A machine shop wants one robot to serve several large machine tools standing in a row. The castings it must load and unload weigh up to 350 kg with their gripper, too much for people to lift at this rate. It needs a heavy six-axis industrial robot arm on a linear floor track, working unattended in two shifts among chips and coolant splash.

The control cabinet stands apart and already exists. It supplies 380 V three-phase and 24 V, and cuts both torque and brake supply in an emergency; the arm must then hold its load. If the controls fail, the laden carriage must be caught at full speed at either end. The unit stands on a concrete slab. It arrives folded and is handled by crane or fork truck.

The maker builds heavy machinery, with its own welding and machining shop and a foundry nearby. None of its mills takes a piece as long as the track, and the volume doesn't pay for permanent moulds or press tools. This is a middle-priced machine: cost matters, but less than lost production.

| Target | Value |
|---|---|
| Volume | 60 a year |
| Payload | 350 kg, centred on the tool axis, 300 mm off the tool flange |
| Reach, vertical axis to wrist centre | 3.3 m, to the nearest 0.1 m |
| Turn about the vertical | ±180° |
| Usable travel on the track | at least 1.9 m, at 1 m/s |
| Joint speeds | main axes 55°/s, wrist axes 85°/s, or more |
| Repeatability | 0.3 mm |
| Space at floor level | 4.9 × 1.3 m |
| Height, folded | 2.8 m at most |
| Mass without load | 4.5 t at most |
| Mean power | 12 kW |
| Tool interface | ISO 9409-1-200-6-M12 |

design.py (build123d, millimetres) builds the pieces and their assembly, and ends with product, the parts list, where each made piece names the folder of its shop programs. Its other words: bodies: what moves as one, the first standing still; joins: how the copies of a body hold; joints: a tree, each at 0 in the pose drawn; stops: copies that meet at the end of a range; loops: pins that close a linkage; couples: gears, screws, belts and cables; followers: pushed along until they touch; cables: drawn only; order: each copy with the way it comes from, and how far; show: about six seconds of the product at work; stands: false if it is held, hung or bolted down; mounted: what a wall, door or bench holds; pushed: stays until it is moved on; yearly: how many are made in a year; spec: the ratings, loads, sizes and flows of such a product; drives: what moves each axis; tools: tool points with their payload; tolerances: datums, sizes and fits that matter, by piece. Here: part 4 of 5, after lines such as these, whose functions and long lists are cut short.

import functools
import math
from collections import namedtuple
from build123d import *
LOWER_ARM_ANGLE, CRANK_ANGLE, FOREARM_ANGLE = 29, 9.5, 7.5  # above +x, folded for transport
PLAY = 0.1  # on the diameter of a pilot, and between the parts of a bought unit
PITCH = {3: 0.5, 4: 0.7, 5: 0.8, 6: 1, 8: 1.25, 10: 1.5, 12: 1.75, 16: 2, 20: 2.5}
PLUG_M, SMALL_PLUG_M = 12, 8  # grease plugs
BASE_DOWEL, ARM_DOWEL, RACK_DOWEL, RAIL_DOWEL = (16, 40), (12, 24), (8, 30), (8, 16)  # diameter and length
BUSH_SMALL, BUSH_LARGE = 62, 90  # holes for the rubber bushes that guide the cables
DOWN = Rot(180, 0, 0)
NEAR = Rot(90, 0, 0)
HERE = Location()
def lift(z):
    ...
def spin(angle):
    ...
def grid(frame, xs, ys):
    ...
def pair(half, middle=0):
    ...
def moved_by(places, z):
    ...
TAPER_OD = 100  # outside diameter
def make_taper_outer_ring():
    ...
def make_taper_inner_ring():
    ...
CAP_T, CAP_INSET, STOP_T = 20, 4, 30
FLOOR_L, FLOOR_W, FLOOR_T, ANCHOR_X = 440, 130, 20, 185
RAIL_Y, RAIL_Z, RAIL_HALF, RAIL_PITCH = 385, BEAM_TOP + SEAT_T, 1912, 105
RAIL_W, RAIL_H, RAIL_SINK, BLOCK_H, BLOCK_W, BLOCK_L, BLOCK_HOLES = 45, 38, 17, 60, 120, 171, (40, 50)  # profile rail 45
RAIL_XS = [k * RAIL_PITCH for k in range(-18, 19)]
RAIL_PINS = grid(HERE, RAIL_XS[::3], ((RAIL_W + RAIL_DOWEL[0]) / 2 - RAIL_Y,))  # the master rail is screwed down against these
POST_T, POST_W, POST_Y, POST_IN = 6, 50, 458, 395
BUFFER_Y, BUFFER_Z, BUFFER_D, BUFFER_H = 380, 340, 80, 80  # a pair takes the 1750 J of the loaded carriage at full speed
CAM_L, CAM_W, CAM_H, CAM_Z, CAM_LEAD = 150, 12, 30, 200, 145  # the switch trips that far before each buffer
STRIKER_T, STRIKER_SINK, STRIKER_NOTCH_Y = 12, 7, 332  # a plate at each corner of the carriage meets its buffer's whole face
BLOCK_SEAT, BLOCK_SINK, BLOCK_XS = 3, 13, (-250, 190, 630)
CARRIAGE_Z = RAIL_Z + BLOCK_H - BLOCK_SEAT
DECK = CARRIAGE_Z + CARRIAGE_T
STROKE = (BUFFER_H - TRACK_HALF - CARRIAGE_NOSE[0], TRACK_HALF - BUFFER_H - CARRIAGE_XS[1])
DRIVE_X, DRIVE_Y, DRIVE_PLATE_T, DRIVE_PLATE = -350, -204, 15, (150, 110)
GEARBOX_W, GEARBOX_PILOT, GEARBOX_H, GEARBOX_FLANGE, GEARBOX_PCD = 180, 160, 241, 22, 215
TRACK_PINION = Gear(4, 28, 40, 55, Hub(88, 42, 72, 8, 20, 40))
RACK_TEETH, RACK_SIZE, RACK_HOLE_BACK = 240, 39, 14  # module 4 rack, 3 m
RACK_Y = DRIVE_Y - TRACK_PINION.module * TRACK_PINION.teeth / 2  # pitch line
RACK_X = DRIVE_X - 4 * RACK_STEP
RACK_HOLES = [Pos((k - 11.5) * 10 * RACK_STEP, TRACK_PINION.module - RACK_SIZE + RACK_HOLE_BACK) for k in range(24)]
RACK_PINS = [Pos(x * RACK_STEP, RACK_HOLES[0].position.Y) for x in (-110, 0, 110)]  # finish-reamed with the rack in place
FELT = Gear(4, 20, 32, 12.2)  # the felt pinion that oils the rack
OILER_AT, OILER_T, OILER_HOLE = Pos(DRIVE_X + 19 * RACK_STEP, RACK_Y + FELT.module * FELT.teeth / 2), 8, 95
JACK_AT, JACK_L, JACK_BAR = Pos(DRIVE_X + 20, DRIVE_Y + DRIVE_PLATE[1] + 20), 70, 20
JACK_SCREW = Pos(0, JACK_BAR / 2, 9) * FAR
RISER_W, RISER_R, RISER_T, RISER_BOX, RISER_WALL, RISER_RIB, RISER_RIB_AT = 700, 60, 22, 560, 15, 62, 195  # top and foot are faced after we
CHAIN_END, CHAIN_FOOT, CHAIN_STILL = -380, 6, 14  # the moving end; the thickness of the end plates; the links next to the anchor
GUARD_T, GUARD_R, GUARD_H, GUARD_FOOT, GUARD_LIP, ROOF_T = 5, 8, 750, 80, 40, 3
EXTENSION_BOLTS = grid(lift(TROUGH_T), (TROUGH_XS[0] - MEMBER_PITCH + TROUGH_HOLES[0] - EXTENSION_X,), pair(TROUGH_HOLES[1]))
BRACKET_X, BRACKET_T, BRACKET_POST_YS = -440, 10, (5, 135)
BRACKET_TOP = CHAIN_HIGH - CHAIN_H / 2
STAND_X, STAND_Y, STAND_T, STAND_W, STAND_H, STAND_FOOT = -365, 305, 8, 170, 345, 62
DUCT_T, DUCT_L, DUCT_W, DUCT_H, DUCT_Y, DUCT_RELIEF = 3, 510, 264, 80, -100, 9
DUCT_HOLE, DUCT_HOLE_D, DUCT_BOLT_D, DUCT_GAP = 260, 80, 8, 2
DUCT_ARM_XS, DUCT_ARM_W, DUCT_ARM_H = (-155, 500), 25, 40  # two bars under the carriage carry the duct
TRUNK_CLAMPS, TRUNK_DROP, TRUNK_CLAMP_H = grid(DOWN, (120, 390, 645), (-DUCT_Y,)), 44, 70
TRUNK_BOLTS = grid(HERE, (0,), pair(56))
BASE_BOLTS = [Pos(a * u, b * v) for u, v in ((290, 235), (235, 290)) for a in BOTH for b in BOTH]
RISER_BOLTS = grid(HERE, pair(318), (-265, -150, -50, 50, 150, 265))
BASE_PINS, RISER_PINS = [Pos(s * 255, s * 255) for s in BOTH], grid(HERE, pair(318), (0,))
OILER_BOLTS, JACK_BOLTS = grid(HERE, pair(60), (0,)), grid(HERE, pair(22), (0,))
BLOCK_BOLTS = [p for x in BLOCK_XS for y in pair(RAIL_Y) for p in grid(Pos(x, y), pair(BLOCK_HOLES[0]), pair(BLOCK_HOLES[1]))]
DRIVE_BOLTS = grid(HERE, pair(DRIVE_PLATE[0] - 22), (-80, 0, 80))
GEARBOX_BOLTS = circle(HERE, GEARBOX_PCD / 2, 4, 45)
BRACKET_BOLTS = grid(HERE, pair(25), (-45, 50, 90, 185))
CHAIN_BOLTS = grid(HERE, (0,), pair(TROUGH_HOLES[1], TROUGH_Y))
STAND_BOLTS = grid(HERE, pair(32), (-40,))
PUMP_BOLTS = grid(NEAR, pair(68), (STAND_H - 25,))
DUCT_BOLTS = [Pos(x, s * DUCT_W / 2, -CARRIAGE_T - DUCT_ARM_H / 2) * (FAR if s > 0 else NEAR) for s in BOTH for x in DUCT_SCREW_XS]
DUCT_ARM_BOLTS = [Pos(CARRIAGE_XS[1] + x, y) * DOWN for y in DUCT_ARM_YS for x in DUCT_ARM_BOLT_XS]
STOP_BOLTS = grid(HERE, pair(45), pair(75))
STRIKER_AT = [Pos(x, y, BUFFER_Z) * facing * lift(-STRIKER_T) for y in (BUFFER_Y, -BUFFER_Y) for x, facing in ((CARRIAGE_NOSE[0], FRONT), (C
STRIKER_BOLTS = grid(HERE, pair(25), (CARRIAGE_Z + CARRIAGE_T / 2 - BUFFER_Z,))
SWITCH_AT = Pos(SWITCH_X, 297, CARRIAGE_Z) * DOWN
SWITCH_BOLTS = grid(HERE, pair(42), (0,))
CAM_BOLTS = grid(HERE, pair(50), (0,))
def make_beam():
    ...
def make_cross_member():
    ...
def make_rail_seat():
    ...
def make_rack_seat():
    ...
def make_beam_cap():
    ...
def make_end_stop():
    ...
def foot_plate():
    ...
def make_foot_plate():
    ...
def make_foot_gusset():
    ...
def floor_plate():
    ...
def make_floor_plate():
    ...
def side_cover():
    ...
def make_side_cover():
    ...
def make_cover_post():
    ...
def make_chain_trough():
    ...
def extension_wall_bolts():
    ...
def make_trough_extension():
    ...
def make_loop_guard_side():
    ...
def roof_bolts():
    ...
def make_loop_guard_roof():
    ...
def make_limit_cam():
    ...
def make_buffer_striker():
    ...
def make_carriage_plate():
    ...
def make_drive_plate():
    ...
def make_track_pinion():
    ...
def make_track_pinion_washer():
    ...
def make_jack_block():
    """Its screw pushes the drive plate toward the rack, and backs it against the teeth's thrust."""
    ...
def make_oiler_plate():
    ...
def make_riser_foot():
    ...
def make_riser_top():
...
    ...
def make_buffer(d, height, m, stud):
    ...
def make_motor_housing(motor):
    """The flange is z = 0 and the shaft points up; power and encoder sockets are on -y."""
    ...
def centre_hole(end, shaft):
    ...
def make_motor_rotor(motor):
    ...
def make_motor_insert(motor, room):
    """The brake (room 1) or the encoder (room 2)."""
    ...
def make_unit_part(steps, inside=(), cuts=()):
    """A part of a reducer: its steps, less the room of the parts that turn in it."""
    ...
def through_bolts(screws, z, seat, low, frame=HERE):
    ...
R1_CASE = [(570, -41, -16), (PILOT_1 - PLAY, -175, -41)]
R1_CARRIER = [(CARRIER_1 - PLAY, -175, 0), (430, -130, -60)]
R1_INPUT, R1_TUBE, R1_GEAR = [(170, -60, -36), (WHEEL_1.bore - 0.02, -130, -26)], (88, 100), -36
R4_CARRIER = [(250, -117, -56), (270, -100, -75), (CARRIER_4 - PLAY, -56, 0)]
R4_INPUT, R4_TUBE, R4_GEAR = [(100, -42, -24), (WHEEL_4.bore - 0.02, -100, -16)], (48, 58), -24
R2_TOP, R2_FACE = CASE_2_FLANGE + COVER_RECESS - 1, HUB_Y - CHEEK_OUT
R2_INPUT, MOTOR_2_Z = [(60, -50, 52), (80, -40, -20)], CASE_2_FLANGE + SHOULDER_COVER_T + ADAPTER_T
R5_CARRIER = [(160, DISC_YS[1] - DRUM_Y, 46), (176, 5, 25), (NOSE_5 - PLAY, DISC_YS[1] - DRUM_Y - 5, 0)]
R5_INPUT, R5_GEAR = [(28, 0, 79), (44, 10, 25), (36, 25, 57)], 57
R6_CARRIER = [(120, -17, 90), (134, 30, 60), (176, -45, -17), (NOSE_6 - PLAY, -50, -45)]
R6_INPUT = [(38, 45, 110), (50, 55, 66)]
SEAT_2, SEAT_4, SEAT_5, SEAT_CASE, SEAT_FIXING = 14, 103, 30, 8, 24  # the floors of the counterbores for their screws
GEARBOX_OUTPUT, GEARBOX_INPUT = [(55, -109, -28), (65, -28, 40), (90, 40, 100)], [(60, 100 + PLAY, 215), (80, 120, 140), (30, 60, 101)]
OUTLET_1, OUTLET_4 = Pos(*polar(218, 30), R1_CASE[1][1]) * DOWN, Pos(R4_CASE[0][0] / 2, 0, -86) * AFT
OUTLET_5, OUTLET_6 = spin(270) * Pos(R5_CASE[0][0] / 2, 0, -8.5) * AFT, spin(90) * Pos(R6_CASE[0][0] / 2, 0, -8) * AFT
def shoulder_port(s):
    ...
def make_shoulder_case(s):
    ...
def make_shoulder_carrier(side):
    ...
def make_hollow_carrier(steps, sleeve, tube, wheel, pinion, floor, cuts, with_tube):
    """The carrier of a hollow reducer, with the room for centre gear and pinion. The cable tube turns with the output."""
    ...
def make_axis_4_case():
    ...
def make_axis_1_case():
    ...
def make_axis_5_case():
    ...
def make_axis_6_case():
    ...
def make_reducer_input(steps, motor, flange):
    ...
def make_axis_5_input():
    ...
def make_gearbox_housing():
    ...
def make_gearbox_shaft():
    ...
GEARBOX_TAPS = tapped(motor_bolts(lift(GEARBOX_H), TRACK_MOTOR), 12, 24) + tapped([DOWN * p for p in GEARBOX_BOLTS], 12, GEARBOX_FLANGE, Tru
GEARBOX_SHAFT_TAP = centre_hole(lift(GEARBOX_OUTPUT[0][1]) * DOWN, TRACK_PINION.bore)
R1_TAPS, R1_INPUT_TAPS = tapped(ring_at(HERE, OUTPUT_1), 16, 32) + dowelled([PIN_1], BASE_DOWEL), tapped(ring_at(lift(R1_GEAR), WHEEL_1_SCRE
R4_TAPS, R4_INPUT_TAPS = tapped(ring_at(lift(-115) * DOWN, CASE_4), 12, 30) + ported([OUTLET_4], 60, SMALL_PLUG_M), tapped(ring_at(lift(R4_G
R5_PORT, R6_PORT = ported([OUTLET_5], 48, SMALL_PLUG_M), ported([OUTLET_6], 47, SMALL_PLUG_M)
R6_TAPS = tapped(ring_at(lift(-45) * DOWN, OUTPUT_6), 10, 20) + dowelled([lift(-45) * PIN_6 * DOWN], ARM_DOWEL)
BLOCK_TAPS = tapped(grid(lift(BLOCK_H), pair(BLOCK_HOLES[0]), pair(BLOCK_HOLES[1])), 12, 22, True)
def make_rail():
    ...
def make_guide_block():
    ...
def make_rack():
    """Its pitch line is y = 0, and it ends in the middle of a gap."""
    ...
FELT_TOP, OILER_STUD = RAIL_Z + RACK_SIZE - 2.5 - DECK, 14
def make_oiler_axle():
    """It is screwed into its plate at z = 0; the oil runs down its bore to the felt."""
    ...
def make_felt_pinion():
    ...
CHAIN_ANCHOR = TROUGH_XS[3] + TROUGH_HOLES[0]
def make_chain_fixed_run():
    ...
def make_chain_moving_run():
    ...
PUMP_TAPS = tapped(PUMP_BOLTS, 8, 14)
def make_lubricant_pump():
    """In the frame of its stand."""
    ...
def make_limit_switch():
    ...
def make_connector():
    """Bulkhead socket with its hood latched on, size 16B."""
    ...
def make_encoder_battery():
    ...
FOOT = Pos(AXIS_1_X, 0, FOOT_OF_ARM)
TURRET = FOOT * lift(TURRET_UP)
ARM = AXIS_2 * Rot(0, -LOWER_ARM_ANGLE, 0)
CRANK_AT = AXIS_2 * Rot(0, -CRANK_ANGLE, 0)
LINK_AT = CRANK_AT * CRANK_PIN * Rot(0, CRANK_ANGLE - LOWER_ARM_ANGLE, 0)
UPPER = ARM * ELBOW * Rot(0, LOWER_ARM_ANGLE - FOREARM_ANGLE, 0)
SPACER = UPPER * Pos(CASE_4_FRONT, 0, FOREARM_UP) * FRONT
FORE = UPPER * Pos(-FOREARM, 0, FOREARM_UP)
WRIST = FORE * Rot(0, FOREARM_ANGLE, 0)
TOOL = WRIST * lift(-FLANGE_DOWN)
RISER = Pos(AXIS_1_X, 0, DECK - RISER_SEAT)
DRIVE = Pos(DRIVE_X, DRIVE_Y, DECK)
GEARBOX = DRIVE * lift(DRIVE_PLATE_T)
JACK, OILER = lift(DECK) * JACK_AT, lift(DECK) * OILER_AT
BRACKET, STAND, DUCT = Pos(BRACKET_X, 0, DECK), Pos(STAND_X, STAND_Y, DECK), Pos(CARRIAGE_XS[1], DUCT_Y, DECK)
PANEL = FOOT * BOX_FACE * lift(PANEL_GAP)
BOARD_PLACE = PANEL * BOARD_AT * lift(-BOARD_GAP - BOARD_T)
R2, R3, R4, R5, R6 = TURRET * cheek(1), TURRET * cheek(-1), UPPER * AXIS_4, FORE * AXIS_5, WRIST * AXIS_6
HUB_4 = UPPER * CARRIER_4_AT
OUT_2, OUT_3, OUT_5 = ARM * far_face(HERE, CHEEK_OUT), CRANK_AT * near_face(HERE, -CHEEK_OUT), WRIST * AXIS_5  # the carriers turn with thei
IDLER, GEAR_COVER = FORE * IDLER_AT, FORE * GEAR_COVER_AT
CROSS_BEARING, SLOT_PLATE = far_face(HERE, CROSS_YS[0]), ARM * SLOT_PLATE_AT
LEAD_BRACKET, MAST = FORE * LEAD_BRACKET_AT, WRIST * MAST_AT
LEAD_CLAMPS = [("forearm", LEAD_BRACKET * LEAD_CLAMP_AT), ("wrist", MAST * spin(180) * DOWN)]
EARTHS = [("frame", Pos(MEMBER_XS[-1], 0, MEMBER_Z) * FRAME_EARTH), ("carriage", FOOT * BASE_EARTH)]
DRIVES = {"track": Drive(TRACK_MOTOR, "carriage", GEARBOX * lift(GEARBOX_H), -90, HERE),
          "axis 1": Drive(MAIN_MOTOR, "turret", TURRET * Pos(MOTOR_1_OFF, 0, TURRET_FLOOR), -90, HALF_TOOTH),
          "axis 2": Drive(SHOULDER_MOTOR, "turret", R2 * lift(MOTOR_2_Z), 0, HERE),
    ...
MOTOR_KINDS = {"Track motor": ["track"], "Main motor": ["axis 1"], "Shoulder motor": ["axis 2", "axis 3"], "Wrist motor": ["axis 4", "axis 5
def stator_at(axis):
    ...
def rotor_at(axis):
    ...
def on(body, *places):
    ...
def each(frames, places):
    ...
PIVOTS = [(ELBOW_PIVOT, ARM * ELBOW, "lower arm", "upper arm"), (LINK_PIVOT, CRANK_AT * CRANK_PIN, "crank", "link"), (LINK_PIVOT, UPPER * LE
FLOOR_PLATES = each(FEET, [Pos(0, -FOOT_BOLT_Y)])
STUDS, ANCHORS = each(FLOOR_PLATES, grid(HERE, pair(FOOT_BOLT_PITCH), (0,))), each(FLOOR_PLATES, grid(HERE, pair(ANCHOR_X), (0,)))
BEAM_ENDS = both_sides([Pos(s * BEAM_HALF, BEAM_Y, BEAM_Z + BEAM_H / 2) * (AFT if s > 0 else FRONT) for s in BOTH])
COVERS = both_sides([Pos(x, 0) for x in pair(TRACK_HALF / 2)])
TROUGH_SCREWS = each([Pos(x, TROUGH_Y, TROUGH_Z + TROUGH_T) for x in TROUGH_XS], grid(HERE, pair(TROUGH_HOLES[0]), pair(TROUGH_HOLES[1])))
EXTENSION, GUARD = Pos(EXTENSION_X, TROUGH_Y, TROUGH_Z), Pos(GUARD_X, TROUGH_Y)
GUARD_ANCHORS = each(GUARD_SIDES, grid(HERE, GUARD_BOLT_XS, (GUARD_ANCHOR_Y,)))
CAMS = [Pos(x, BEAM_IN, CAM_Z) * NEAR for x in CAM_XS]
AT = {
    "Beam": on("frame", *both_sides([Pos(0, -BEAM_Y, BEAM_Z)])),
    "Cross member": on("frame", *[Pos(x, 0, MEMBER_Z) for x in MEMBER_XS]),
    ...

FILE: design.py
for kind, axes in MOTOR_KINDS.items():
    for part in ("stator", "brake", "encoder"):
        AT[f"{kind} {part}"] = [(DRIVES[a].body, stator_at(a)) for a in axes]
    AT[f"{kind} rotor"] = [(f"{a} rotor", rotor_at(a)) for a in axes]
PINIONS = {"Track pinion": TRACK_PINION, "Axis 1 pinion": PINION_1, "Wrist pinion": PINION_W}
for name, gear in PINIONS.items():
    AT[f"{name} washer"] = [(body, at * lift(gear.width)) for body, at in AT[name]]

# Each dowel: its body, its place on the joint's face, and the copy that it is pressed into, which lies behind that face
DOWELS = {
    "Rail dowel": (RAIL_DOWEL, [("frame", lift(RAIL_Z) * p, "Rack seat-1") for p in RAIL_PINS]),
    "Rack dowel": (RACK_DOWEL, [("frame", Pos(RACK_X, RACK_Y, RAIL_Z) * p, "Rack seat-1") for p in RACK_PINS]),
    "Base dowel": (BASE_DOWEL, [("carriage", RISER * RISER_PINS[0], "Carriage plate-1"), ("carriage", FOOT * BASE_PINS[0], "Riser top-1")]),
    "Base diamond dowel": (BASE_DOWEL, [("carriage", RISER * RISER_PINS[1], "Carriage plate-1"), ("carriage", FOOT * BASE_PINS[1] * spin(45), "Riser top-1"),
                                        ("turret", TURRET * PIN_1, "Axis 1 reducer carrier-1")]),
    "Arm dowel": (ARM_DOWEL, [("lower arm", OUT_2 * lift(R2_FACE) * carrier_pin(SIDE_2) * DOWN, "Axis 2 reducer carrier-1"),
                              ("crank", OUT_3 * lift(R2_FACE) * carrier_pin(SIDE_3) * DOWN, "Axis 3 reducer carrier-1"),
                              ("forearm", SPACER * PIN_4 * spin(90), "Axis 4 reducer case-1"), ("forearm", SPACER * lift(SPACER_L) * PIN_JOINT * spin(90), "Spacer tube-1"),
                              ("flange", TOOL * lift(TOOL_T) * PIN_6, "Tool flange-1")])}
for name, (size, pins) in DOWELS.items():
    AT[name] = [(body, place * lift(-size[1] / 2)) for body, place, seat in pins]


def ring_screws(body, frame, screws):
    return screws.m, screws.length, "cap", on(body, *ring_at(frame, screws))


def motor_screws(axes):
    return [(DRIVES[a].body, p) for a in axes for p in motor_bolts(DRIVES[a].seat * lift(DRIVES[a].motor.flange), DRIVES[a].motor)]


def end_screw(name):
    hub = PINIONS[name].hub
    return hub.m, hub.screw, "hex", [(body, at * lift(hub.t)) for body, at in AT[f"{name} washer"]]


# Each gear case has an inlet and a vent at its motor side, and an outlet at the other; each pivot's eye has a port
PORTS = [("turret", TURRET, PORTS_1), *[("turret", place, PORTS_2) for body, place in AT["Motor adapter"]], ("upper arm", UPPER, PORTS_4), ("forearm", FORE, PORTS_5), ("wrist", WRIST, PORTS_6),
         ("carriage", FOOT, [BASE_DRAIN])]
SMALL_PORTS = [("turret", R2 * shoulder_port(1)[0].place), ("turret", R3 * shoulder_port(-1)[0].place), ("forearm", R4 * OUTLET_4), ("forearm", R5 * OUTLET_5), ("wrist", R6 * OUTLET_6),
               ("upper arm", UPPER * ELBOW_PORT), *on("link", *each([LINK_AT], LINK_PORTS))]


def is_anchor(place):
    return abs(place.position.X - CHAIN_ANCHOR) < 1


# Thread, length, head, and the copies, each placed by the face under its head. Cap screws are 12.9, and only the screws named so go in with thread lock.
SCREWS = {
    "Anchor rod": (16, 65, "rod", on("frame", *moved_by(ANCHORS + GUARD_ANCHORS, 65))),  # a chemical anchor 190 long, drawn above the slab only
    "Foot stud": (20, 165, "rod", on("frame", *moved_by(STUDS, 165))),
    "Levelling bolt": (20, 140, "hex", on("frame", *moved_by(FLOOR_PLATES, FLOOR_T + 140))),
    "Rail screw": (12, 35, "cap", on("frame", *grid(lift(RAIL_Z + RAIL_H - RAIL_SINK), RAIL_XS, pair(RAIL_Y)))),
    "Rack screw": (8, 40, "cap", on("frame", *each([Pos(RACK_X, RACK_Y, RAIL_Z + RACK_SIZE - 9)], RACK_HOLES))),
    "End stop screw": (16, 50, "cap", on("frame", *each(moved_by(BEAM_ENDS, CAP_T + STOP_T), STOP_BOLTS))),
    "Cover screw": (6, 10, "button", on("frame", *each(COVERS, [c.place for c in side_cover().cuts]))),
    "Trough screw": (8, 12, "button", on("frame", *[p for p in TROUGH_SCREWS if not is_anchor(p)], *each([EXTENSION], EXTENSION_BOLTS))),
    "Guard screw, thread lock": (6, 10, "button", on("frame", *each([EXTENSION], extension_wall_bolts()), *each([GUARD * lift(GUARD_H + ROOF_T)], roof_bolts()))),
    "Cam screw": (6, 16, "cap", on("frame", *each(moved_by(CAMS, CAM_W - 6), CAM_BOLTS))),
    "Chain anchor screw": (8, 20, "cap", on("frame", *moved_by(filter(is_anchor, TROUGH_SCREWS), CHAIN_FOOT))),
    "Chain screw": (8, 16, "cap", on("carriage", *each([Pos(BRACKET_X, 0, BRACKET_TOP + CHAIN_FOOT)], CHAIN_BOLTS))),
    "Earth screw": (8, 12, "cap", [(body, place * lift(LUG_T)) for body, place in EARTHS]),
    "Block screw": (12, 45, "cap", on("carriage", *each([lift(DECK - BLOCK_SINK)], BLOCK_BOLTS))),
    "Striker screw, thread lock": (6, 16, "cap", on("carriage", *each(moved_by(STRIKER_AT, STRIKER_T - STRIKER_SINK), STRIKER_BOLTS))),
    "Switch screw": (6, 16, "cap", on("carriage", *each([SWITCH_AT * lift(8)], SWITCH_BOLTS))),
    "Duct arm screw": (12, 55, "cap", on("carriage", *each([lift(CARRIAGE_Z - DUCT_ARM_H)], DUCT_ARM_BOLTS))),
    "Duct screw, thread lock": (6, 12, "button", on("carriage", *each([DUCT], DUCT_BOLTS))),
    "Drive plate screw": (12, 35, "cap", on("carriage", *each([GEARBOX * lift(PLATE_WASHER[2])], DRIVE_BOLTS))),
    "Track pinion screw, thread lock": end_screw("Track pinion"),
    "Axis 1 pinion screw, thread lock": end_screw("Axis 1 pinion"),
    "Wrist pinion screw, thread lock": end_screw("Wrist pinion"),
    "Gearbox screw": (12, 35, "cap", on("carriage", *each([DRIVE * DOWN], GEARBOX_BOLTS))),
    "Jack block screw": (8, 35, "cap", on("carriage", *each([JACK * lift(JACK_BAR)], JACK_BOLTS))),
    "Jack screw": (8, 40, "hex", on("carriage", JACK * JACK_SCREW * lift(40 - JACK_AT.position.Y - JACK_BAR / 2 + DRIVE_Y + DRIVE_PLATE[1]))),
    "Oiler screw": (8, 20, "cap", on("carriage", *each([OILER * lift(OILER_T)], OILER_BOLTS))),
    "Trunk clamp screw, thread lock": (8, 80, "cap", on("carriage", *each(each([lift(CARRIAGE_Z - TRUNK_CLAMP_H)], TRUNK_CLAMPS), TRUNK_BOLTS))),
    "Riser screw": (20, 55, "cap", on("carriage", *each([RISER * lift(RISER_T)], RISER_BOLTS))),
    "Bracket screw": (8, 20, "cap", on("carriage", *each([BRACKET * lift(BRACKET_T)], BRACKET_BOLTS))),
    "Stand screw, thread lock": (8, 20, "cap", on("carriage", *each([STAND * lift(STAND_T)], STAND_BOLTS), *each([STAND * Pos(0, -STAND_T)], PUMP_BOLTS))),
    "Base screw": (20, 60, "cap", on("carriage", *each([FOOT * lift(BASE_FLANGE - BASE_SPOT)], BASE_BOLTS))),
    "Panel screw": (6, 16, "button", on("carriage", *each([PANEL * lift(PANEL_T)], PANEL_BOLTS))),
    "Connector screw": (4, 8, "cap", on("carriage", *each(each([PANEL * lift(PANEL_T + 4)], PLUG_AT), PLUG_BOLTS))),
    "Board screw": (3, 16, "cap", on("carriage", *each([BOARD_PLACE * DOWN], BOARD_BOLTS))),
    "Battery screw": (3, 6, "cap", on("carriage", *each([PANEL * BATTERY_AT * DOWN * lift(3)], BATTERY_BOLTS))),
    "Axis 1 case screw": ring_screws("carriage", TURRET * lift(R1_CASE[0][2]), CASE_1),
    "Axis 1 carrier screw": ring_screws("turret", TURRET * lift(SEAT_1), OUTPUT_1),
    "Axis 1 gear screw": ring_screws("axis 1 gear", TURRET * lift(R1_GEAR + WHEEL_1.width - 9), WHEEL_1_SCREWS),
    "Pocket screw, thread lock": (16, 35, "cap", on("turret", *each(each([TURRET], moved_by(POCKET_AT, POCKET_WALL)), POCKET_BOLTS))),
    "Axis 2 case screw": ring_screws("turret", R2 * lift(CASE_2_FLANGE + SHOULDER_COVER_T - 5), SIDE_2.case),
    "Axis 2 carrier screw": ring_screws("lower arm", OUT_2 * lift(SEAT_2), SIDE_2.output),
    "Axis 3 case screw": ring_screws("turret", R3 * lift(CASE_2_FLANGE + SHOULDER_COVER_T - 5), SIDE_3.case),
    "Axis 3 carrier screw": ring_screws("crank", OUT_3 * lift(SEAT_2), SIDE_3.output),
    "Shoulder fixing screw": (10, 40, "cap", on("turret", *[p for f, side in ((R2, SIDE_2), (R3, SIDE_3)) for p in ring_at(f * lift(SEAT_FIXING), case_fixing(side))])),
    "Journal screw": ring_screws("crank", CRANK_AT * near_face(HERE, JOURNAL_SINK - HUB_Y), JOURNAL_SCREWS),
    "Slot plate screw, thread lock": (6, 12, "button", on("lower arm", *each([SLOT_PLATE * lift(SLOT_PLATE_T)], HARNESS_CLAMP_BOLTS + SLOT_PLATE_BOLTS))),
    "Adapter screw": (ADAPTER_SCREWS.m, ADAPTER_SCREWS.length, "cap", on("turret", *[p for f in (R2, R3) for p in ring_at(f * lift(MOTOR_2_Z - 11), ADAPTER_SCREWS)])),
    "Motor screw": (12, 40, "cap", motor_screws(["track", "axis 1", "axis 2", "axis 3"])),
    "Wrist motor screw": (8, 25, "cap", motor_screws(["axis 4", "axis 5", "axis 6"])),
    "Pivot screw, thread lock": (8, ELBOW_PIVOT.screws.length, "cap", [(shaft, s) for p, at, shaft, eye in PIVOTS for s in ring_at(near_face(at, p.face - PIVOT_FLANGE + 7), p.screws)]),
    "Axis 4 case screw": ring_screws("forearm", SPACER * lift(SPACER_FLANGE - 1), CASE_4),
    "Axis 4 carrier screw": ring_screws("upper arm", HUB_4 * DOWN * lift(SEAT_4), OUTPUT_4),
    "Axis 4 gear screw": ring_screws("axis 4 gear", HUB_4 * lift(R4_GEAR + WHEEL_4.width - 7), WHEEL_4_SCREWS),
    "Forearm screw": ring_screws("forearm", FORE * FOREARM_ROOT * DOWN * lift(FOREARM_FLANGE), JOINT_SCREWS),

    "Axis 5 case screw": ring_screws("forearm", R5 * DOWN * lift(SEAT_CASE), CASE_5),
    "Axis 5 carrier screw": ring_screws("wrist", OUT_5 * lift(SEAT_5), OUTPUT_5),
    "Grease plug": (PLUG_M, PLUG_M, "plug", [(body, at * p * lift(-1)) for body, at, ports in PORTS for p in ports]),  # with thread sealant
    "Small grease plug": (SMALL_PLUG_M, SMALL_PLUG_M, "plug", [(body, at * lift(-1)) for body, at in SMALL_PORTS]),
    "Lead bracket screw, thread lock": (6, 12, "cap", on("forearm", *each([LEAD_BRACKET * lift(LEAD_T)], LEAD_BRACKET_BOLTS))),
    "Lead mast screw, thread lock": (5, 12, "button", on("wrist", *each([MAST * lift(LEAD_T)], MAST_BOLTS))),
    "Lead clamp screw, thread lock": (4, 20, "button", [(body, at * lift(LEAD_CLAMP[2]) * p) for body, at in LEAD_CLAMPS for p in LEAD_CLAMP_BOLTS]),
    "Gear cover screw": (6, 16, "cap", on("forearm", *each([GEAR_COVER * lift(GASKET_SET + GEAR_COVER_T)], GEAR_COVER_BOLTS))),
    "Wrist cover screw": (5, 10, "button", on("wrist", *each([WRIST * near_face(HERE, DISC_YS[0] - 2)], WRIST_COVER_BOLTS))),
    "Axis 6 case screw": ring_screws("wrist", R6 * DOWN * lift(SEAT_CASE), CASE_6),
    "Tool flange screw": ring_screws("flange", TOOL * lift(11) * DOWN, OUTPUT_6),
}
AT.update({name: screw[3] for name, screw in SCREWS.items()})


def placed(name, shape):
    return [place * shape for body, place in AT[name]]


def screws(name):
    return placed(name, make_screw(*SCREWS[name][:3]))


if __name__ == "__main__":
    assembly = Compound(children=[
        *placed("Beam", make_beam()),  # Beam
        *placed("Cross member", make_cross_member()),  # Cross member
        *placed("Rail seat", make_rail_seat()),  # Rail seat
        *placed("Rack seat", make_rack_seat()),  # Rack seat
        *placed("Beam cap", make_beam_cap()),  # Beam cap
        *placed("Foot plate", make_foot_plate()),  # Foot plate
        *placed("Foot gusset", make_foot_gusset()),  # Foot gusset
        *placed("Cover post", make_cover_post()),  # Cover post
        *placed("Floor plate", make_floor_plate()),  # Floor plate
        *placed("Anchor washer", make_ring(*WASHER)),  # Anchor washer
        *placed("Anchor nut", make_nut(16)),  # Anchor nut
        *placed("Foot nut", make_nut(20)),  # Foot nut
        *placed("Profile rail", make_rail()),  # Profile rail
        *placed("Rack", make_rack()),  # Rack
        *placed("End stop", make_end_stop()),  # End stop
        *placed("End buffer", make_buffer(BUFFER_D, BUFFER_H, 12, 25)),  # End buffer
        *placed("Side cover", make_side_cover()),  # Side cover
        *placed("Chain trough", make_chain_trough()),  # Chain trough
        *placed("Trough extension", make_trough_extension()),  # Trough extension
        *placed("Loop guard side", make_loop_guard_side()),  # Loop guard side
        *placed("Loop guard roof", make_loop_guard_roof()),  # Loop guard roof
        *placed("Limit cam", make_limit_cam()),  # Limit cam
        *placed("Cable chain fixed run", make_chain_fixed_run()),  # Cable chain fixed run
        *placed("Cable chain moving run", make_chain_moving_run()),  # Cable chain moving run
        *placed("Guide block", make_guide_block()),  # Guide block
        *placed("Carriage plate", make_carriage_plate()),  # Carriage plate
        *placed("Buffer striker", make_buffer_striker()),  # Buffer striker
        *placed("Limit switch", make_limit_switch()),  # Limit switch
        *placed("Duct arm", make_duct_arm()),  # Duct arm
        *placed("Cable duct", make_cable_duct()),  # Cable duct
        *placed("Duct grommet", make_grommet(DUCT_HOLE_D, DUCT_HOLE_D - 8, DUCT_T)),  # Duct grommet
        *placed("Trunk clamp", make_trunk_clamp()),  # Trunk clamp
        *placed("Large cable bush", make_bush(BUSH_LARGE, 78)),  # Large cable bush
        *placed("Small cable bush", make_bush(BUSH_SMALL, 42)),  # Small cable bush
        *placed("Earth lug", make_earth_lug()),  # Earth lug
        *placed("Drive plate", make_drive_plate()),  # Drive plate
        *placed("Drive plate washer", make_ring(*PLATE_WASHER)),  # Drive plate washer
        *placed("Gearbox housing", make_gearbox_housing()),  # Gearbox housing
        *placed("Gearbox shaft", make_gearbox_shaft()),  # Gearbox shaft
        *placed("Gearbox input", make_reducer_input(GEARBOX_INPUT, TRACK_MOTOR, GEARBOX_H)),  # Gearbox input
        *placed("Track pinion", make_track_pinion()),  # Track pinion
        *placed("Track pinion washer", make_track_pinion_washer()),  # Track pinion washer
        *placed("Jack block", make_jack_block()),  # Jack block
        *placed("Jack nut", make_nut(8)),  # Jack nut
        *placed("Oiler plate", make_oiler_plate()),  # Oiler plate
        *placed("Oiler axle", make_oiler_axle()),  # Oiler axle
        *placed("Felt pinion", make_felt_pinion()),  # Felt pinion
        *placed("Riser foot", make_riser_foot()),  # Riser foot
        *placed("Riser wall", make_riser_wall()),  # Riser wall
        *placed("Riser rib", make_riser_rib()),  # Riser rib
        *placed("Riser top", make_riser_top()),  # Riser top
        *placed("Bracket foot", make_bracket_foot()),  # Bracket foot
        *placed("Bracket post", make_bracket_post()),  # Bracket post
        *placed("Bracket head", make_bracket_head()),  # Bracket head
        *placed("Pump stand", make_pump_stand()),  # Pump stand
        *placed("Lubricant pump", make_lubricant_pump()),  # Lubricant pump
        *placed("Base", make_base()),  # Base
        *placed("Stop dog", make_stop_dog()),  # Stop dog
        *placed("Stop dog screw", make_shoulder_screw(*DOG_SCREW)),  # Stop dog screw
        *placed("Eye bolt", make_eye_bolt()),  # Eye bolt
        *placed("Panel gasket", make_panel_gasket()),  # Panel gasket
        *placed("Panel spacer", make_ring(6.4, PANEL_SPACER_D, PANEL_GAP)),  # Panel spacer
        *placed("Connector panel", make_connector_panel()),  # Connector panel
        *placed("Button membrane", make_button_membrane()),  # Button membrane
        *placed("Connector", make_connector()),  # Connector
        *placed("Brake board", make_brake_board()),  # Brake board
        *placed("Board spacer", make_ring(3.2, 6, BOARD_GAP)),  # Board spacer
        *placed("Encoder battery", make_encoder_battery()),  # Encoder battery
        *placed("Axis 1 reducer case", make_axis_1_case()),  # Axis 1 reducer case
        *placed("Axis 1 reducer carrier", make_hollow_carrier(R1_CARRIER, R1_INPUT, R1_TUBE, WHEEL_1, PINION_1, R1_GEAR - 8, R1_TAPS, True)),  # Axis 1 reducer carrier
        *placed("Axis 1 reducer input", make_unit_part(R1_INPUT, [(R1_TUBE[1], -200, 0)], R1_INPUT_TAPS)),  # Axis 1 reducer input
        *placed("Axis 1 centre gear", make_axis_1_centre_gear()),  # Axis 1 centre gear
        *placed("Axis 1 pinion", make_axis_1_pinion()),  # Axis 1 pinion
        *placed("Axis 1 pinion washer", make_axis_1_pinion_washer()),  # Axis 1 pinion washer
        *placed("Turret", make_turret()),  # Turret
        *placed("Fork pocket", make_fork_pocket()),  # Fork pocket
        *placed("Stop damper", make_buffer(DAMPER_D, DAMPER_H, 10, 18)),  # Stop damper
        *placed("Axis 2 reducer case", make_shoulder_case(1)),  # Axis 2 reducer case
        *placed("Axis 2 reducer carrier", make_shoulder_carrier(SIDE_2)),  # Axis 2 reducer carrier
        *placed("Axis 2 reducer input", make_reducer_input(R2_INPUT, SHOULDER_MOTOR, MOTOR_2_Z)),  # Axis 2 reducer input
        *placed("Axis 2 cover", make_axis_2_cover()),  # Axis 2 cover
        *placed("Axis 3 reducer case", make_shoulder_case(-1)),  # Axis 3 reducer case
        *placed("Axis 3 reducer carrier", make_shoulder_carrier(SIDE_3)),  # Axis 3 reducer carrier
        *placed("Axis 3 reducer input", make_reducer_input(R2_INPUT, SHOULDER_MOTOR, MOTOR_2_Z)),  # Axis 3 reducer input
        *placed("Axis 3 cover", make_axis_3_cover()),  # Axis 3 cover
        *placed("Motor adapter", make_motor_adapter()),  # Motor adapter
        *placed("Lower arm", make_lower_arm()),  # Lower arm
        *placed("Crank", make_crank()),  # Crank
        *placed("Crank journal", make_crank_journal()),  # Crank journal
        *placed("Cross bearing inner ring", make_ring(CROSS_BORE, 124.9, CROSS_YS[1] - CROSS_YS[0])),  # Cross bearing inner ring
        *placed("Cross bearing outer ring", make_ring(125, CROSS_OD, CROSS_YS[1] - CROSS_YS[0])),  # Cross bearing outer ring
        *placed("Journal circlip", make_snap_ring(CLIP_100, 1)),  # Journal circlip
        *placed("Cross bearing circlip", make_snap_ring(CLIP_150, -1)),  # Cross bearing circlip
        *placed("Slot plate", make_slot_plate()),  # Slot plate
        *placed("Harness clamp", make_harness_clamp()),  # Harness clamp
        *placed("Link", make_link()),  # Link
        *placed("Elbow housing", make_elbow_housing()),  # Elbow housing
        *placed("Elbow shaft", make_elbow_shaft()),  # Elbow shaft
        *placed("Link shaft", make_link_shaft()),  # Link shaft
        *placed("Pivot bearing cup", make_taper_outer_ring()),  # Pivot bearing cup
        *placed("Pivot bearing cone", make_taper_inner_ring()),  # Pivot bearing cone
        *placed("Pivot seal", make_seal(JOURNAL - 0.04, TAPER_OD, SEAL_W)),  # Pivot seal
        *placed("Elbow spacer", make_elbow_spacer()),  # Elbow spacer
        *placed("Link spacer", make_link_spacer()),  # Link spacer
        *placed("Pivot sleeve", make_pivot_sleeve()),  # Pivot sleeve
        *placed("Lock nut", make_lock_nut()),  # Lock nut
        *placed("Tube seal", make_seal(TUBE_SEAL[0] - PLAY, TUBE_SEAL[1] + 0.2, TUBE_SEAL[2])),  # Tube seal
        *placed("Axis 4 reducer case", make_axis_4_case()),  # Axis 4 reducer case
        *placed("Axis 4 reducer carrier", make_hollow_carrier(R4_CARRIER, R4_INPUT, R4_TUBE, WHEEL_4, PINION_W, R4_GEAR - 5, through_bolts(OUTPUT_4, 117, SEAT_4, 0, DOWN), False)),  # Axis 4 reducer carrier
        *placed("Axis 4 reducer input", make_unit_part(R4_INPUT, [(R4_TUBE[1], -200, 0)], R4_INPUT_TAPS)),  # Axis 4 reducer input
        *placed("Axis 4 centre gear", make_axis_4_centre_gear()),  # Axis 4 centre gear
        *placed("Wrist pinion", make_wrist_pinion()),  # Wrist pinion
        *placed("Wrist pinion washer", make_wrist_pinion_washer()),  # Wrist pinion washer
        *placed("Spacer tube", make_spacer_tube()),  # Spacer tube
        *placed("Forearm", make_forearm()),  # Forearm
        *placed("Axis 5 reducer case", make_axis_5_case()),  # Axis 5 reducer case
        *placed("Axis 5 reducer carrier", make_unit_part(R5_CARRIER, R5_INPUT, through_bolts(OUTPUT_5, 46, SEAT_5, -22))),  # Axis 5 reducer carrier
        *placed("Axis 5 reducer input", make_axis_5_input()),  # Axis 5 reducer input
        *placed("Axis 5 input gear", make_axis_5_input_gear()),  # Axis 5 input gear
        *placed("Input gear circlip", make_shaft_clip(CLIP_28)),  # Input gear circlip
        *placed("Idler pin circlip", make_shaft_clip(CLIP_25)),  # Idler pin circlip
        *placed("Idler circlip", make_bore_clip(CLIP_52)),  # Idler circlip
        *placed("Idler pin", make_idler_pin()),  # Idler pin
        *placed("Idler bearing inner ring", make_ring(25, 33.6, IDLER_BEARING_W)),  # Idler bearing inner ring
        *placed("Idler bearing outer ring", make_ring(33.7, 52, IDLER_BEARING_W)),  # Idler bearing outer ring
        *placed("Axis 5 idler", make_axis_5_idler()),  # Axis 5 idler
        *placed("Gear cover gasket", make_gear_cover_gasket()),  # Gear cover gasket
        *placed("Gear cover", make_gear_cover()),  # Gear cover
        *placed("Wrist body", make_wrist_body()),  # Wrist body
        *placed("Wrist cover", make_wrist_cover()),  # Wrist cover
        *placed("Lead bracket", make_lead_bracket()),  # Lead bracket
        *placed("Lead mast", make_lead_mast()),  # Lead mast
        *placed("Lead clamp", make_lead_clamp()),  # Lead clamp
        *placed("Axis 6 reducer case", make_axis_6_case()),  # Axis 6 reducer case
        *placed("Axis 6 reducer carrier", make_unit_part(R6_CARRIER, R6_INPUT, R6_TAPS)),  # Axis 6 reducer carrier
        *placed("Axis 6 reducer input", make_reducer_input(R6_INPUT, WRIST_MOTOR, MOTOR_6_Z - CASE_6_Z)),  # Axis 6 reducer input
        *placed("Tool flange", make_tool_flange()),  # Tool flange
        *placed("Track motor stator", make_motor_housing(TRACK_MOTOR)),  # Track motor stator
        *placed("Track motor rotor", make_motor_rotor(TRACK_MOTOR)),  # Track motor rotor
        *placed("Track motor brake", make_motor_insert(TRACK_MOTOR, 1)),  # Track motor brake
        *placed("Track motor encoder", make_motor_insert(TRACK_MOTOR, 2)),  # Track motor encoder
        *placed("Main motor stator", make_motor_housing(MAIN_MOTOR)),  # Main motor stator
        *placed("Main motor rotor", make_motor_rotor(MAIN_MOTOR)),  # Main motor rotor
        *placed("Main motor brake", make_motor_insert(MAIN_MOTOR, 1)),  # Main motor brake
        *placed("Main motor encoder", make_motor_insert(MAIN_MOTOR, 2)),  # Main motor encoder
        *placed("Shoulder motor stator", make_motor_housing(SHOULDER_MOTOR)),  # Shoulder motor stator
        *placed("Shoulder motor rotor", make_motor_rotor(SHOULDER_MOTOR)),  # Shoulder motor rotor
        *placed("Shoulder motor brake", make_motor_insert(SHOULDER_MOTOR, 1)),  # Shoulder motor brake
        *placed("Shoulder motor encoder", make_motor_insert(SHOULDER_MOTOR, 2)),  # Shoulder motor encoder
        *placed("Wrist motor stator", make_motor_housing(WRIST_MOTOR)),  # Wrist motor stator
        *placed("Wrist motor rotor", make_motor_rotor(WRIST_MOTOR)),  # Wrist motor rotor
        *placed("Wrist motor brake", make_motor_insert(WRIST_MOTOR, 1)),  # Wrist motor brake
        *placed("Wrist motor encoder", make_motor_insert(WRIST_MOTOR, 2)),  # Wrist motor encoder
        *placed("Rail dowel", make_dowel(*RAIL_DOWEL)),  # Rail dowel
        *placed("Rack dowel", make_dowel(*RACK_DOWEL)),  # Rack dowel
        *placed("Base dowel", make_dowel(*BASE_DOWEL)),  # Base dowel
        *placed("Base diamond dowel", make_diamond_dowel(*BASE_DOWEL)),  # Base diamond dowel
        *placed("Arm dowel", make_diamond_dowel(*ARM_DOWEL)),  # Arm dowel
        *screws("Anchor rod"),  # Anchor rod
        *screws("Foot stud"),  # Foot stud
        *screws("Levelling bolt"),  # Levelling bolt
        *screws("Rail screw"),  # Rail screw
        *screws("Rack screw"),  # Rack screw
        *screws("End stop screw"),  # End stop screw
        *screws("Cover screw"),  # Cover screw
        *screws("Trough screw"),  # Trough screw
        *screws("Guard screw, thread lock"),  # Guard screw, thread lock
        *screws("Cam screw"),  # Cam screw
        *screws("Chain anchor screw"),  # Chain anchor screw
        *screws("Chain screw"),  # Chain screw
        *screws("Earth screw"),  # Earth screw
        *screws("Block screw"),  # Block screw
        *screws("Striker screw, thread lock"),  # Striker screw, thread lock
        *screws("Switch screw"),  # Switch screw
        *screws("Duct arm screw"),  # Duct arm screw
        *screws("Duct screw, thread lock"),  # Duct screw, thread lock
        *screws("Drive plate screw"),  # Drive plate screw
        *screws("Track pinion screw, thread lock"),  # Track pinion screw, thread lock
        *screws("Axis 1 pinion screw, thread lock"),  # Axis 1 pinion screw, thread lock
        *screws("Wrist pinion screw, thread lock"),  # Wrist pinion screw, thread lock
        *screws("Gearbox screw"),  # Gearbox screw
        *screws("Jack block screw"),  # Jack block screw
        *screws("Jack screw"),  # Jack screw
        *screws("Oiler screw"),  # Oiler screw
        *screws("Trunk clamp screw, thread lock"),  # Trunk clamp screw, thread lock
        *screws("Riser screw"),  # Riser screw
        *screws("Bracket screw"),  # Bracket screw
        *screws("Stand screw, thread lock"),  # Stand screw, thread lock
        *screws("Base screw"),  # Base screw
        *screws("Panel screw"),  # Panel screw
        *screws("Connector screw"),  # Connector screw
        *screws("Board screw"),  # Board screw
        *screws("Battery screw"),  # Battery screw
        *screws("Axis 1 case screw"),  # Axis 1 case screw
        *screws("Axis 1 carrier screw"),  # Axis 1 carrier screw
        *screws("Axis 1 gear screw"),  # Axis 1 gear screw
        *screws("Pocket screw, thread lock"),  # Pocket screw, thread lock
        *screws("Axis 2 case screw"),  # Axis 2 case screw
        *screws("Axis 2 carrier screw"),  # Axis 2 carrier screw
        *screws("Axis 3 case screw"),  # Axis 3 case screw
        *screws("Axis 3 carrier screw"),  # Axis 3 carrier screw
        *screws("Shoulder fixing screw"),  # Shoulder fixing screw
        *screws("Journal screw"),  # Journal screw
        *screws("Slot plate screw, thread lock"),  # Slot plate screw, thread lock
        *screws("Adapter screw"),  # Adapter screw
        *screws("Motor screw"),  # Motor screw
        *screws("Wrist motor screw"),  # Wrist motor screw
        *screws("Pivot screw, thread lock"),  # Pivot screw, thread lock
        *screws("Axis 4 case screw"),  # Axis 4 case screw
        *screws("Axis 4 carrier screw"),  # Axis 4 carrier screw
        *screws("Axis 4 gear screw"),  # Axis 4 gear screw
        *screws("Forearm screw"),  # Forearm screw
        *screws("Axis 5 case screw"),  # Axis 5 case screw
        *screws("Axis 5 carrier screw"),  # Axis 5 carrier screw
        *screws("Grease plug"),  # Grease plug
        *screws("Small grease plug"),  # Small grease plug
        *screws("Lead bracket screw, thread lock"),  # Lead bracket screw, thread lock
        *screws("Lead mast screw, thread lock"),  # Lead mast screw, thread lock
        *screws("Lead clamp screw, thread lock"),  # Lead clamp screw, thread lock
        *screws("Gear cover screw"),  # Gear cover screw
        *screws("Wrist cover screw"),  # Wrist cover screw
        *screws("Axis 6 case screw"),  # Axis 6 case screw
        *screws("Tool flange screw"),  # Tool flange screw
    ])


# ---------------------------------------------------------------- the product
ORANGE, GREY, BLACK, YELLOW_ZINC = "#e8891a paint", "#c9ccc6 paint", "#1e1f22 paint", "#b3a25a zinc steel"
IRON, STEEL, SHEET, GEAR_STEEL, SHAFT_STEEL = "ductile iron", "structural steel S355", "steel DC01", "case-hardening steel 16MnCr5", "alloy steel 42CrMo4"
MADE = [
    (STEEL, GREY, ["Beam", "Cross member", "Rail seat", "Rack seat", "Beam cap", "Foot plate", "Foot gusset", "End stop", "Carriage plate", "Riser foot", "Riser wall",
                   "Riser rib", "Riser top", "Bracket foot", "Bracket post", "Bracket head", "Duct arm"]),
    ("mild steel S235", GREY, ["Cover post", "Pump stand", "Loop guard side", "Loop guard roof"]),
    (SHEET, GREY, ["Side cover", "Chain trough", "Trough extension", "Cable duct"]),
    (STEEL, "zinc steel", ["Floor plate", "Limit cam", "Buffer striker", "Jack block", "Oiler plate"]),
    ("mild steel S235", "zinc steel", ["Lead bracket", "Lead mast"]),
    (STEEL, "blackened steel", ["Track pinion washer", "Axis 1 pinion washer", "Wrist pinion washer"]),
    (STEEL, YELLOW_ZINC, ["Drive plate"]),
    (IRON, ORANGE, ["Base", "Turret", "Lower arm", "Crank", "Link", "Elbow housing", "Spacer tube", "Forearm", "Wrist body"]),
    (STEEL, ORANGE, ["Axis 2 cover", "Axis 3 cover", "Gear cover", "Stop dog"]),
    ("steel C45", ORANGE, ["Motor adapter"]),
    ("mild steel S235", ORANGE, ["Connector panel"]),
    (SHEET, BLACK, ["Wrist cover", "Slot plate"]),
    (STEEL, BLACK, ["Fork pocket"]),
    (SHAFT_STEEL, ORANGE, ["Elbow shaft", "Link shaft"]),
    (SHAFT_STEEL, "blackened steel", ["Pivot sleeve", "Idler pin"]),
    (SHAFT_STEEL, "ground steel", ["Crank journal", "Elbow spacer", "Link spacer"]),
    (SHAFT_STEEL, "nickel", ["Tool flange"]),
    (GEAR_STEEL, "ground steel", ["Track pinion", "Axis 1 pinion", "Axis 1 centre gear", "Wrist pinion", "Axis 4 centre gear", "Axis 5 idler", "Axis 5 input gear"]),
    ("rubber NBR", "black rubber", ["Gear cover gasket"]),
    ("foam", "black foam", ["Panel gasket"]),
    ("silicone", "clear", ["Button membrane"]),
    ("FR4", "green", ["Brake board"]),
]


def point(place, *xyz):
    return [round(v, 3) for v in (place * Pos(*xyz or (0, 0, 0))).position]


def way(place, *xyz):
    """Where the frame's z, or the given direction in it, points."""
    return [round(v, 5) + 0.0 for v in ((place * Pos(*xyz or (0, 0, 1))).position - place.position).normalized()]


def threads(cuts):
    return [{"male": False, "d": c.d, "pitch": PITCH[c.d], "from": point(c.place), "to": point(c.place, 0, 0, -c.depth)} for c in cuts if c.kind == "tap"]


def stud(m, length):
    return [{"male": True, "d": m, "pitch": PITCH[m], "from": [0, 0, 0], "to": [0, 0, -length]}]


def bought(name, finish, grams, material="steel", **more):
    return {"bought": name, "material": material, "finish": finish, "grams": grams, **more}


RATIO = {"track": 16, "axis 1": 70, "axis 2": 275, "axis 3": 275, "axis 4": 57, "axis 5": 57, "axis 6": 121}  # of the bought reducers
RAIL_UNIT = "profile rail and carriage 45, long flanged, 3824 long, 94.5 kN"
GEARBOX_UNIT = "planetary gearbox size 180, ratio 16, 1100 N m, 3 arcmin"
REDUCER_1 = "hollow cycloidal reducer RV-900C class, ratio 70, 8820 N m, peak 22050 N m, main bearing 44100 N m, with lip seals"
REDUCER_2 = "cycloidal reducer RV-1250N class, ratio 275, 12500 N m, peak 31250 N m, main bearing 12740 N m, with lip seals"
REDUCER_3 = "cycloidal reducer RV-1250N class, ratio 275, 12500 N m, peak 31250 N m, main bearing 12740 N m, outlet mirrored, with lip seals"
REDUCER_4 = "hollow cycloidal reducer RV-260C class, ratio 57, 2548 N m, peak 6370 N m, main bearing 12740 N m, with lip seals"
REDUCER_5 = "cycloidal reducer RV-160N class, ratio 57, 1600 N m, peak 4000 N m, main bearing 4000 N m, with lip seals"
REDUCER_6 = "cycloidal reducer RV-100N class, ratio 121, 1000 N m, peak 2500 N m, main bearing 2700 N m, with lip seals"
CHAIN_UNIT = "cable chain 94 x 236, pitch 94, bend radius 240, 44 links, with end brackets and strain relief"
TAPER_UNIT = "taper roller bearing 30211, 55 x 100 x 22.75"
CROSS_UNIT = "sealed toroidal roller bearing C 4020, 100 x 150 x 50, static 530 kN"
OILER_UNIT = "felt lubricating pinion module 4, 20 teeth, on a hollow axle with M10 stud"
MOTORS = {"Track motor": ("AC servo motor 380 V 3 kW, 19 N m, peak 48 N m, 3000 rpm, with 24 V brake 43 N m and absolute encoder", 22000),
          "Main motor": ("AC servo motor 380 V 7.5 kW, 48 N m, peak 119 N m, 3000 rpm, with 24 V brake 73 N m and absolute encoder", 36000),
          "Shoulder motor": ("AC servo motor 380 V 9 kW, 57 N m, peak 140 N m, 3000 rpm, with 24 V brake 85 N m and absolute encoder", 41000),
          "Wrist motor": ("AC servo motor 380 V 3 kW, 14.3 N m, peak 43 N m, 3500 rpm, with 24 V brake 22 N m and absolute encoder", 11000)}
STANDARD = {"cap": "ISO4762", "button": "ISO7380", "hex": "ISO4017", "plug": "ISO4026", "rod": "ROD"}
SCREW_FINISH = {"Axis 2 case screw": ORANGE, "Axis 3 case screw": ORANGE, "Axis 5 case screw": ORANGE, "Pivot screw, thread lock": ORANGE, "Gear cover screw": ORANGE,
                "Grease plug": ORANGE, "Small grease plug": ORANGE, "Cover screw": "zinc steel", "Trough screw": "zinc steel", "Wrist cover screw": "zinc steel", "Duct screw, thread lock": "zinc steel",
                "Earth screw": "zinc steel", "Riser screw": "zinc steel", "Slot plate screw, thread lock": "zinc steel", "Guard screw, thread lock": "zinc steel", "Anchor rod": YELLOW_ZINC}

pieces = {name: {"folder": name.lower().replace(" ", "_"), "material": material, "finish": finish} for material, finish, names in MADE for name in names}
for name, pivot in (("Elbow shaft", ELBOW_PIVOT), ("Link shaft", LINK_PIVOT)):
    pieces[name]["threads"] = [{"male": True, "d": NUT_M, "pitch": NUT_PITCH, "from": [0, 0, pivot_steps(pivot)[-1][2]], "to": [0, 0, pivot_steps(pivot)[-1][1] + 3]}]
for name, plate in (("Foot plate", foot_plate), ("Floor plate", floor_plate)):
    pieces[name]["threads"] = threads(plate().cuts)
pieces.update({name: {"bought": f"{STANDARD[head]} M{m}x{length}", "finish": SCREW_FINISH.get(name, "blackened steel")} for name, (m, length, head, at) in SCREWS.items()})
for kind, (name, grams) in MOTORS.items():
    for part, share, finish in (("stator", 0.62, BLACK), ("rotor", 0.25, "steel"), ("brake", 0.12, "zinc steel"), ("encoder", 0.01, "black plastic")):
        pieces[f"{kind} {part}"] = bought(name, finish, round(grams * share))
    motor = DRIVES[MOTOR_KINDS[kind][0]].motor
    pieces[f"{kind} rotor"]["threads"] = threads(centre_hole(lift(motor.shaft_l), motor.shaft))
pieces.update({name: {"bought": f"ISO2338 {d}x{length}"} for name, ((d, length), pins) in DOWELS.items()})
pieces.update({
    "Base diamond dowel": bought("diamond locating pin 16 x 40, press-fit shank p6, hardened and ground", "ground steel", 50),
    "Arm dowel": bought("diamond locating pin 12 x 24, press-fit shank p6, hardened and ground", "ground steel", 17),
    "Anchor washer": {"bought": "ISO7089 M16", "finish": YELLOW_ZINC},
    "Anchor nut": {"bought": "ISO4032 M16", "finish": YELLOW_ZINC},
    "Foot nut": {"bought": "ISO4032 M20", "finish": "blackened steel"},
    "Jack nut": {"bought": "ISO4032 M8", "finish": "zinc steel"},
    "Drive plate washer": {"bought": "ISO7089 M12", "finish": "blackened steel"},
    "Duct grommet": bought("rubber grommet for an 80 mm hole, 80 x 72, 3 mm panel", "black rubber", 21, "rubber", flexible=True),
    "Trunk clamp": bought("split block clamp for cables 34, 16 and 6, with steel sleeves", "black plastic", 240, "PP"),
    "Harness clamp": bought("split block clamp for a 35 bundle, with M6 inserts", "black plastic", 150, "PP", threads=threads(HARNESS_CLAMP_TAPS)),
    "Lead clamp": bought("split block clamp for cables 9 and 6, with steel sleeves", "black plastic", 14, "PP"),
    "Oiler axle": bought(OILER_UNIT, "steel", 145, threads=stud(10, -OILER_STUD)),
    "Felt pinion": bought(OILER_UNIT, "#d9d2bd felt", 60, "felt"),
    "Stop dog screw": bought("shoulder screw 20 x 30, M16, ISO 7379, 12.9", "blackened steel", 180, threads=stud(*DOG_SCREW[2:])),
    "Cross bearing inner ring": bought(CROSS_UNIT, "ground steel", 1450, "bearing steel 100Cr6"),
    "Cross bearing outer ring": bought(CROSS_UNIT, "ground steel", 1650, "bearing steel 100Cr6"),
    "Journal circlip": bought("flat-wire circlip for a 100 shaft, wire 4.8 x 1.2, groove 97.5 x 1.3", "blackened spring steel", 14, "spring steel", flexible=True),
    "Cross bearing circlip": bought("flat-wire circlip for a 150 bore, wire 5.7 x 1.5, groove 153.7 x 1.6", "blackened spring steel", 31, "spring steel", flexible=True),
    "Large cable bush": bought("slit flanged rubber cable bush for a 90 mm hole, 90 x 78 x 24", "black rubber", 52, "rubber"),
    "Small cable bush": bought("slit flanged rubber cable bush for a 62 mm hole, 62 x 42 x 24", "black rubber", 50, "rubber"),
    "Earth lug": bought("bare ring terminal 10 mm2, M8", "tin", 3.4, "copper, tinned"),
    "Panel spacer": bought("spacer sleeve 6.4 x 12 x 3.5", "zinc steel", 2),
    "Profile rail": bought(RAIL_UNIT, "ground steel", 39800, "bearing steel"),
    "Guide block": bought(RAIL_UNIT, "ground steel", 3700, "bearing steel", threads=threads(BLOCK_TAPS)),
    "Rack": bought("gear rack module 4, 39 x 39 x 3016, induction hardened and ground", "blackened steel", 31000),
    "End buffer": bought("cellular polyurethane end buffer 80 x 80, stud M12, 900 J at 60 stroke and 36 kN", "#b3262a plastic", 400, "polyurethane on a steel plate", threads=stud(12, 25)),
    "Stop damper": bought("polyurethane stop damper 50 x 30, stud M10", "black plastic", 120, "polyurethane on a steel plate", threads=stud(10, 18)),
    "Cable chain fixed run": bought(CHAIN_UNIT, "#23262b plastic", 6000, "PA6-GF30"),
    "Cable chain moving run": bought(CHAIN_UNIT, "#23262b plastic", 13000, "PA6-GF30"),
    "Limit switch": bought("inductive overtravel limit switch, two channels, 24 V, 8 mm range", "#d8b020 plastic", 250, "PBT"),
    "Lubricant pump": bought("oil lubrication pump 24 V 20 W with timer, 2 l tank and seven-way distributor", "#9a9ea3 paint", 3200, "aluminium", threads=threads(PUMP_TAPS)),
    "Gearbox housing": bought(GEARBOX_UNIT, "aluminium", 24000, threads=threads(GEARBOX_TAPS)),
    "Gearbox shaft": bought(GEARBOX_UNIT, "steel", 7000, threads=threads(GEARBOX_SHAFT_TAP)),

    "Gearbox input": bought(GEARBOX_UNIT, "steel", 2000),
    "Eye bolt": bought("eye bolt DIN580 M20, 1200 kg, steel C15E, zinc-plated", "zinc steel", 419, "forged steel C15E", threads=stud(20, 30)),
    "Connector": bought("heavy-duty connector size 16B, keyed bulkhead socket and plug, modular inserts 500 V, 40 A and 16 A", "#8b8f94 paint", 750, "aluminium"),
    "Board spacer": bought("spacer sleeve 3.2 x 6 x 10", "aluminium", 1, "aluminium"),
    "Encoder battery": bought("encoder backup battery pack 3.6 V 7.2 Ah, primary cells with protection diode", "blue plastic", 75, "ABS"),
    "Axis 1 reducer case": bought(REDUCER_1, ORANGE, 62000),
    "Axis 1 reducer carrier": bought(REDUCER_1, "blackened steel", 158000, threads=threads(R1_TAPS)),
    "Axis 1 reducer input": bought(REDUCER_1, "steel", 5000, threads=threads(R1_INPUT_TAPS)),
    "Axis 2 reducer case": bought(REDUCER_2, ORANGE, 47500, threads=threads(shoulder_port(1))),
    "Axis 2 reducer carrier": bought(REDUCER_2, "blackened steel", 108000),
    "Axis 2 reducer input": bought(REDUCER_2, "steel", 2000),
    "Axis 3 reducer case": bought(REDUCER_3, ORANGE, 47500, threads=threads(shoulder_port(-1))),
    "Axis 3 reducer carrier": bought(REDUCER_3, "blackened steel", 108000),
    "Axis 3 reducer input": bought(REDUCER_3, "steel", 2000),
    "Axis 4 reducer case": bought(REDUCER_4, ORANGE, 31000, threads=threads(R4_TAPS)),
    "Axis 4 reducer carrier": bought(REDUCER_4, "blackened steel", 35500),
    "Axis 4 reducer input": bought(REDUCER_4, "steel", 1500, threads=threads(R4_INPUT_TAPS)),
    "Axis 5 reducer case": bought(REDUCER_5, ORANGE, 8500, threads=threads(R5_PORT)),
    "Axis 5 reducer carrier": bought(REDUCER_5, "blackened steel", 13000),
    "Axis 5 reducer input": bought(REDUCER_5, "steel", 600),
    "Axis 6 reducer case": bought(REDUCER_6, ORANGE, 5000, threads=threads(R6_PORT)),
    "Axis 6 reducer carrier": bought(REDUCER_6, BLACK, 9000, threads=threads(R6_TAPS)),
    "Axis 6 reducer input": bought(REDUCER_6, "steel", 500),
    "Pivot bearing cup": bought(TAPER_UNIT, "ground steel", 231, "bearing steel 100Cr6"),
    "Pivot bearing cone": bought(TAPER_UNIT, "ground steel", 469, "bearing steel 100Cr6"),
    "Pivot seal": bought("rotary shaft seal 70 x 100 x 10, type AS, nbr", "black rubber", 55, "rubber NBR"),
    "Tube seal": bought("rotary shaft seal 58 x 72 x 8, type A, nbr", "black rubber", 17, "rubber NBR"),
    "Input gear circlip": bought("shaft circlip DIN 471 28 x 1.5, groove 26.6 x 1.6", "blackened spring steel", 2.7, "spring steel", flexible=True),
    "Idler pin circlip": bought("shaft circlip DIN 471 25 x 1.2, groove 23.9 x 1.3", "blackened spring steel", 1.8, "spring steel", flexible=True),
    "Idler circlip": bought("bore circlip DIN 472 52 x 2, groove 55 x 2.15", "blackened spring steel", 8.8, "spring steel", flexible=True),
    "Lock nut": bought("self-locking slotted nut GUK M50x1.5, 70 x 14", "blackened steel", 170, threads=[{"male": False, "d": NUT_M, "pitch": NUT_PITCH, "from": [0, 0, 0], "to": [0, 0, NUT_T]}]),
    "Idler bearing inner ring": {"bought": "BEARING 6205"},
    "Idler bearing outer ring": {"bought": "BEARING 6205"},
})


def copies(*names, part=slice(None)):
    return [f"{name}-{k + 1}" for name in names for k in range(len(AT[name]))[part]]


def nth(k, *names):
    return [f"{name}-{k}" for name in names]


def share(k, count):
    return slice(k * count, (k + 1) * count)


def motor_copy(axis, part):
    return next(f"{kind} {part}-{axes.index(axis) + 1}" for kind, axes in MOTOR_KINDS.items() if axis in axes)


def motor_copies(axis):
    return [motor_copy(axis, part) for part in ("stator", "rotor", "brake", "encoder")]


bodies = {}
for name, places in AT.items():
    for k, (body, place) in enumerate(places):
        bodies.setdefault(body, []).append(f"{name}-{k + 1}")


def beam_under(name):
    return [[c, "Beam-1" if (place * Pos(0, -POST_Y if name == "Cover post" else 0)).position.Y < 0 else "Beam-2", "weld"] for c, (body, place) in zip(copies(name), AT[name])]


joins = [  # the welds are MAG fillets
    *[[c, b, "weld"] for c in copies("Cross member") for b in copies("Beam")], ["Rack seat-1", "Beam-1", "weld"], ["Rail seat-1", "Beam-2", "weld"],
    *beam_under("Beam cap"), *beam_under("Foot plate"), *beam_under("Foot gusset"), *beam_under("Cover post"),
    *[[c, f"Foot plate-{k // 2 + 1}", "weld"] for k, c in enumerate(copies("Foot gusset"))],
    *[[c, p, "weld"] for c in copies("Riser wall", "Riser rib") for p in ("Riser foot-1", "Riser top-1")],
    *[[c, f"Riser wall-{k // 2 + 1}", "weld"] for k, c in enumerate(copies("Riser rib"))],
    *[[c, p, "weld"] for c in copies("Bracket post") for p in ("Bracket foot-1", "Bracket head-1")],
    *[[c, "Elbow housing-1" if k < 2 else "Link-1", "press"] for name in ("Pivot bearing cup", "Pivot seal") for k, c in enumerate(copies(name))],
    ["Cross bearing outer ring-1", "Lower arm-1", "press"], ["Cross bearing inner ring-1", "Crank journal-1", "press"],
    *[[c, seat, "press"] for name, (size, pins) in DOWELS.items() for c, (body, place, seat) in zip(copies(name), pins)],
    ["Idler pin-1", "Forearm-1", "press"], ["Idler bearing outer ring-1", "Axis 5 idler-1", "press"],
    ["Tube seal-1", "Elbow housing-1", "press"], ["Button membrane-1", "Connector panel-1", "glue"], ["Duct grommet-1", "Cable duct-1", "snap"],
    *[[c, wall, "press"] for c, wall in zip(copies("Large cable bush", "Small cable bush"), nth(1, "Carriage plate", "Turret", "Carriage plate", "Lower arm", "Elbow housing"))],
]


def hinge(name, base, moves, frame, **more):
    return {"name": name, "type": "hinge", "on": base, "moves": moves, "at": point(frame), "axis": way(frame), **more}


joints = [
    # The track's range is from buffer to buffer; the controller's limits lie 200 inside it, before the cams
    {"name": "track", "type": "slide", "on": "frame", "moves": "carriage", "at": [BLOCK_XS[1], 0, RAIL_Z + RAIL_H], "axis": [1, 0, 0], "range": list(STROKE)},
    hinge("axis 1", "carriage", "turret", TURRET * lift(-80), range=[-180, 180]),
    hinge("axis 2", "turret", "lower arm", R2 * DOWN, range=[0, 130], after={"axis 1": 90, "axis 3": -30}),
    # Axis 3 is counted at the elbow, and its motor turns the crank by the sum of axes 2 and 3.
    # The controller also keeps that sum from -30 to 100, which holds the link clear of the turret; here each axis has its whole range
    hinge("axis 3", "lower arm", "upper arm", ARM * ELBOW * NEAR, range=[-130, 0], after={"axis 1": 90, "axis 2": 100}),
    hinge("crank", "turret", "crank", R3),
    hinge("link pin", "crank", "link", near_face(LINK_AT, LINK_Y)),
    hinge("axis 4", "upper arm", "forearm", R4 * lift(-85), range=[-360, 360]),
    hinge("axis 5", "forearm", "wrist", R5, range=[-30 - FOREARM_ANGLE, 210 - FOREARM_ANGLE]),
    hinge("axis 6", "wrist", "flange", R6, range=[-360, 360]),
    hinge("track pinion", "carriage", "track pinion", GEARBOX),
    hinge("felt pinion", "carriage", "felt pinion", OILER * lift(FELT_TOP - FELT.width / 2)),
    hinge("stop dog", "carriage", "stop dog", FOOT * DOG_AT * lift(DOG_T / 2), range=list(pair(DOG_SWING))),
    hinge("axis 1 gear", "turret", "axis 1 gear", TURRET * lift(-80)),
    hinge("axis 4 gear", "upper arm", "axis 4 gear", R4 * lift(-60)),
    hinge("axis 5 gear", "forearm", "axis 5 gear", R5 * lift(20)),
    hinge("axis 5 idler", "forearm", "axis 5 idler", IDLER * lift(20)),
    *[hinge(f"{axis} rotor", d.body, f"{axis} rotor", d.seat * lift(d.motor.flange)) for axis, d in DRIVES.items()],
]


def in_unit(follows, drive, ratio, *between):
    return {"follows": follows, "drive": drive, "ratio": ratio, "between": list(between), "unit": True}


def geared(follows, drive, ratio, *between):
    return {"follows": follows, "drive": drive, "ratio": ratio, "between": list(between)}
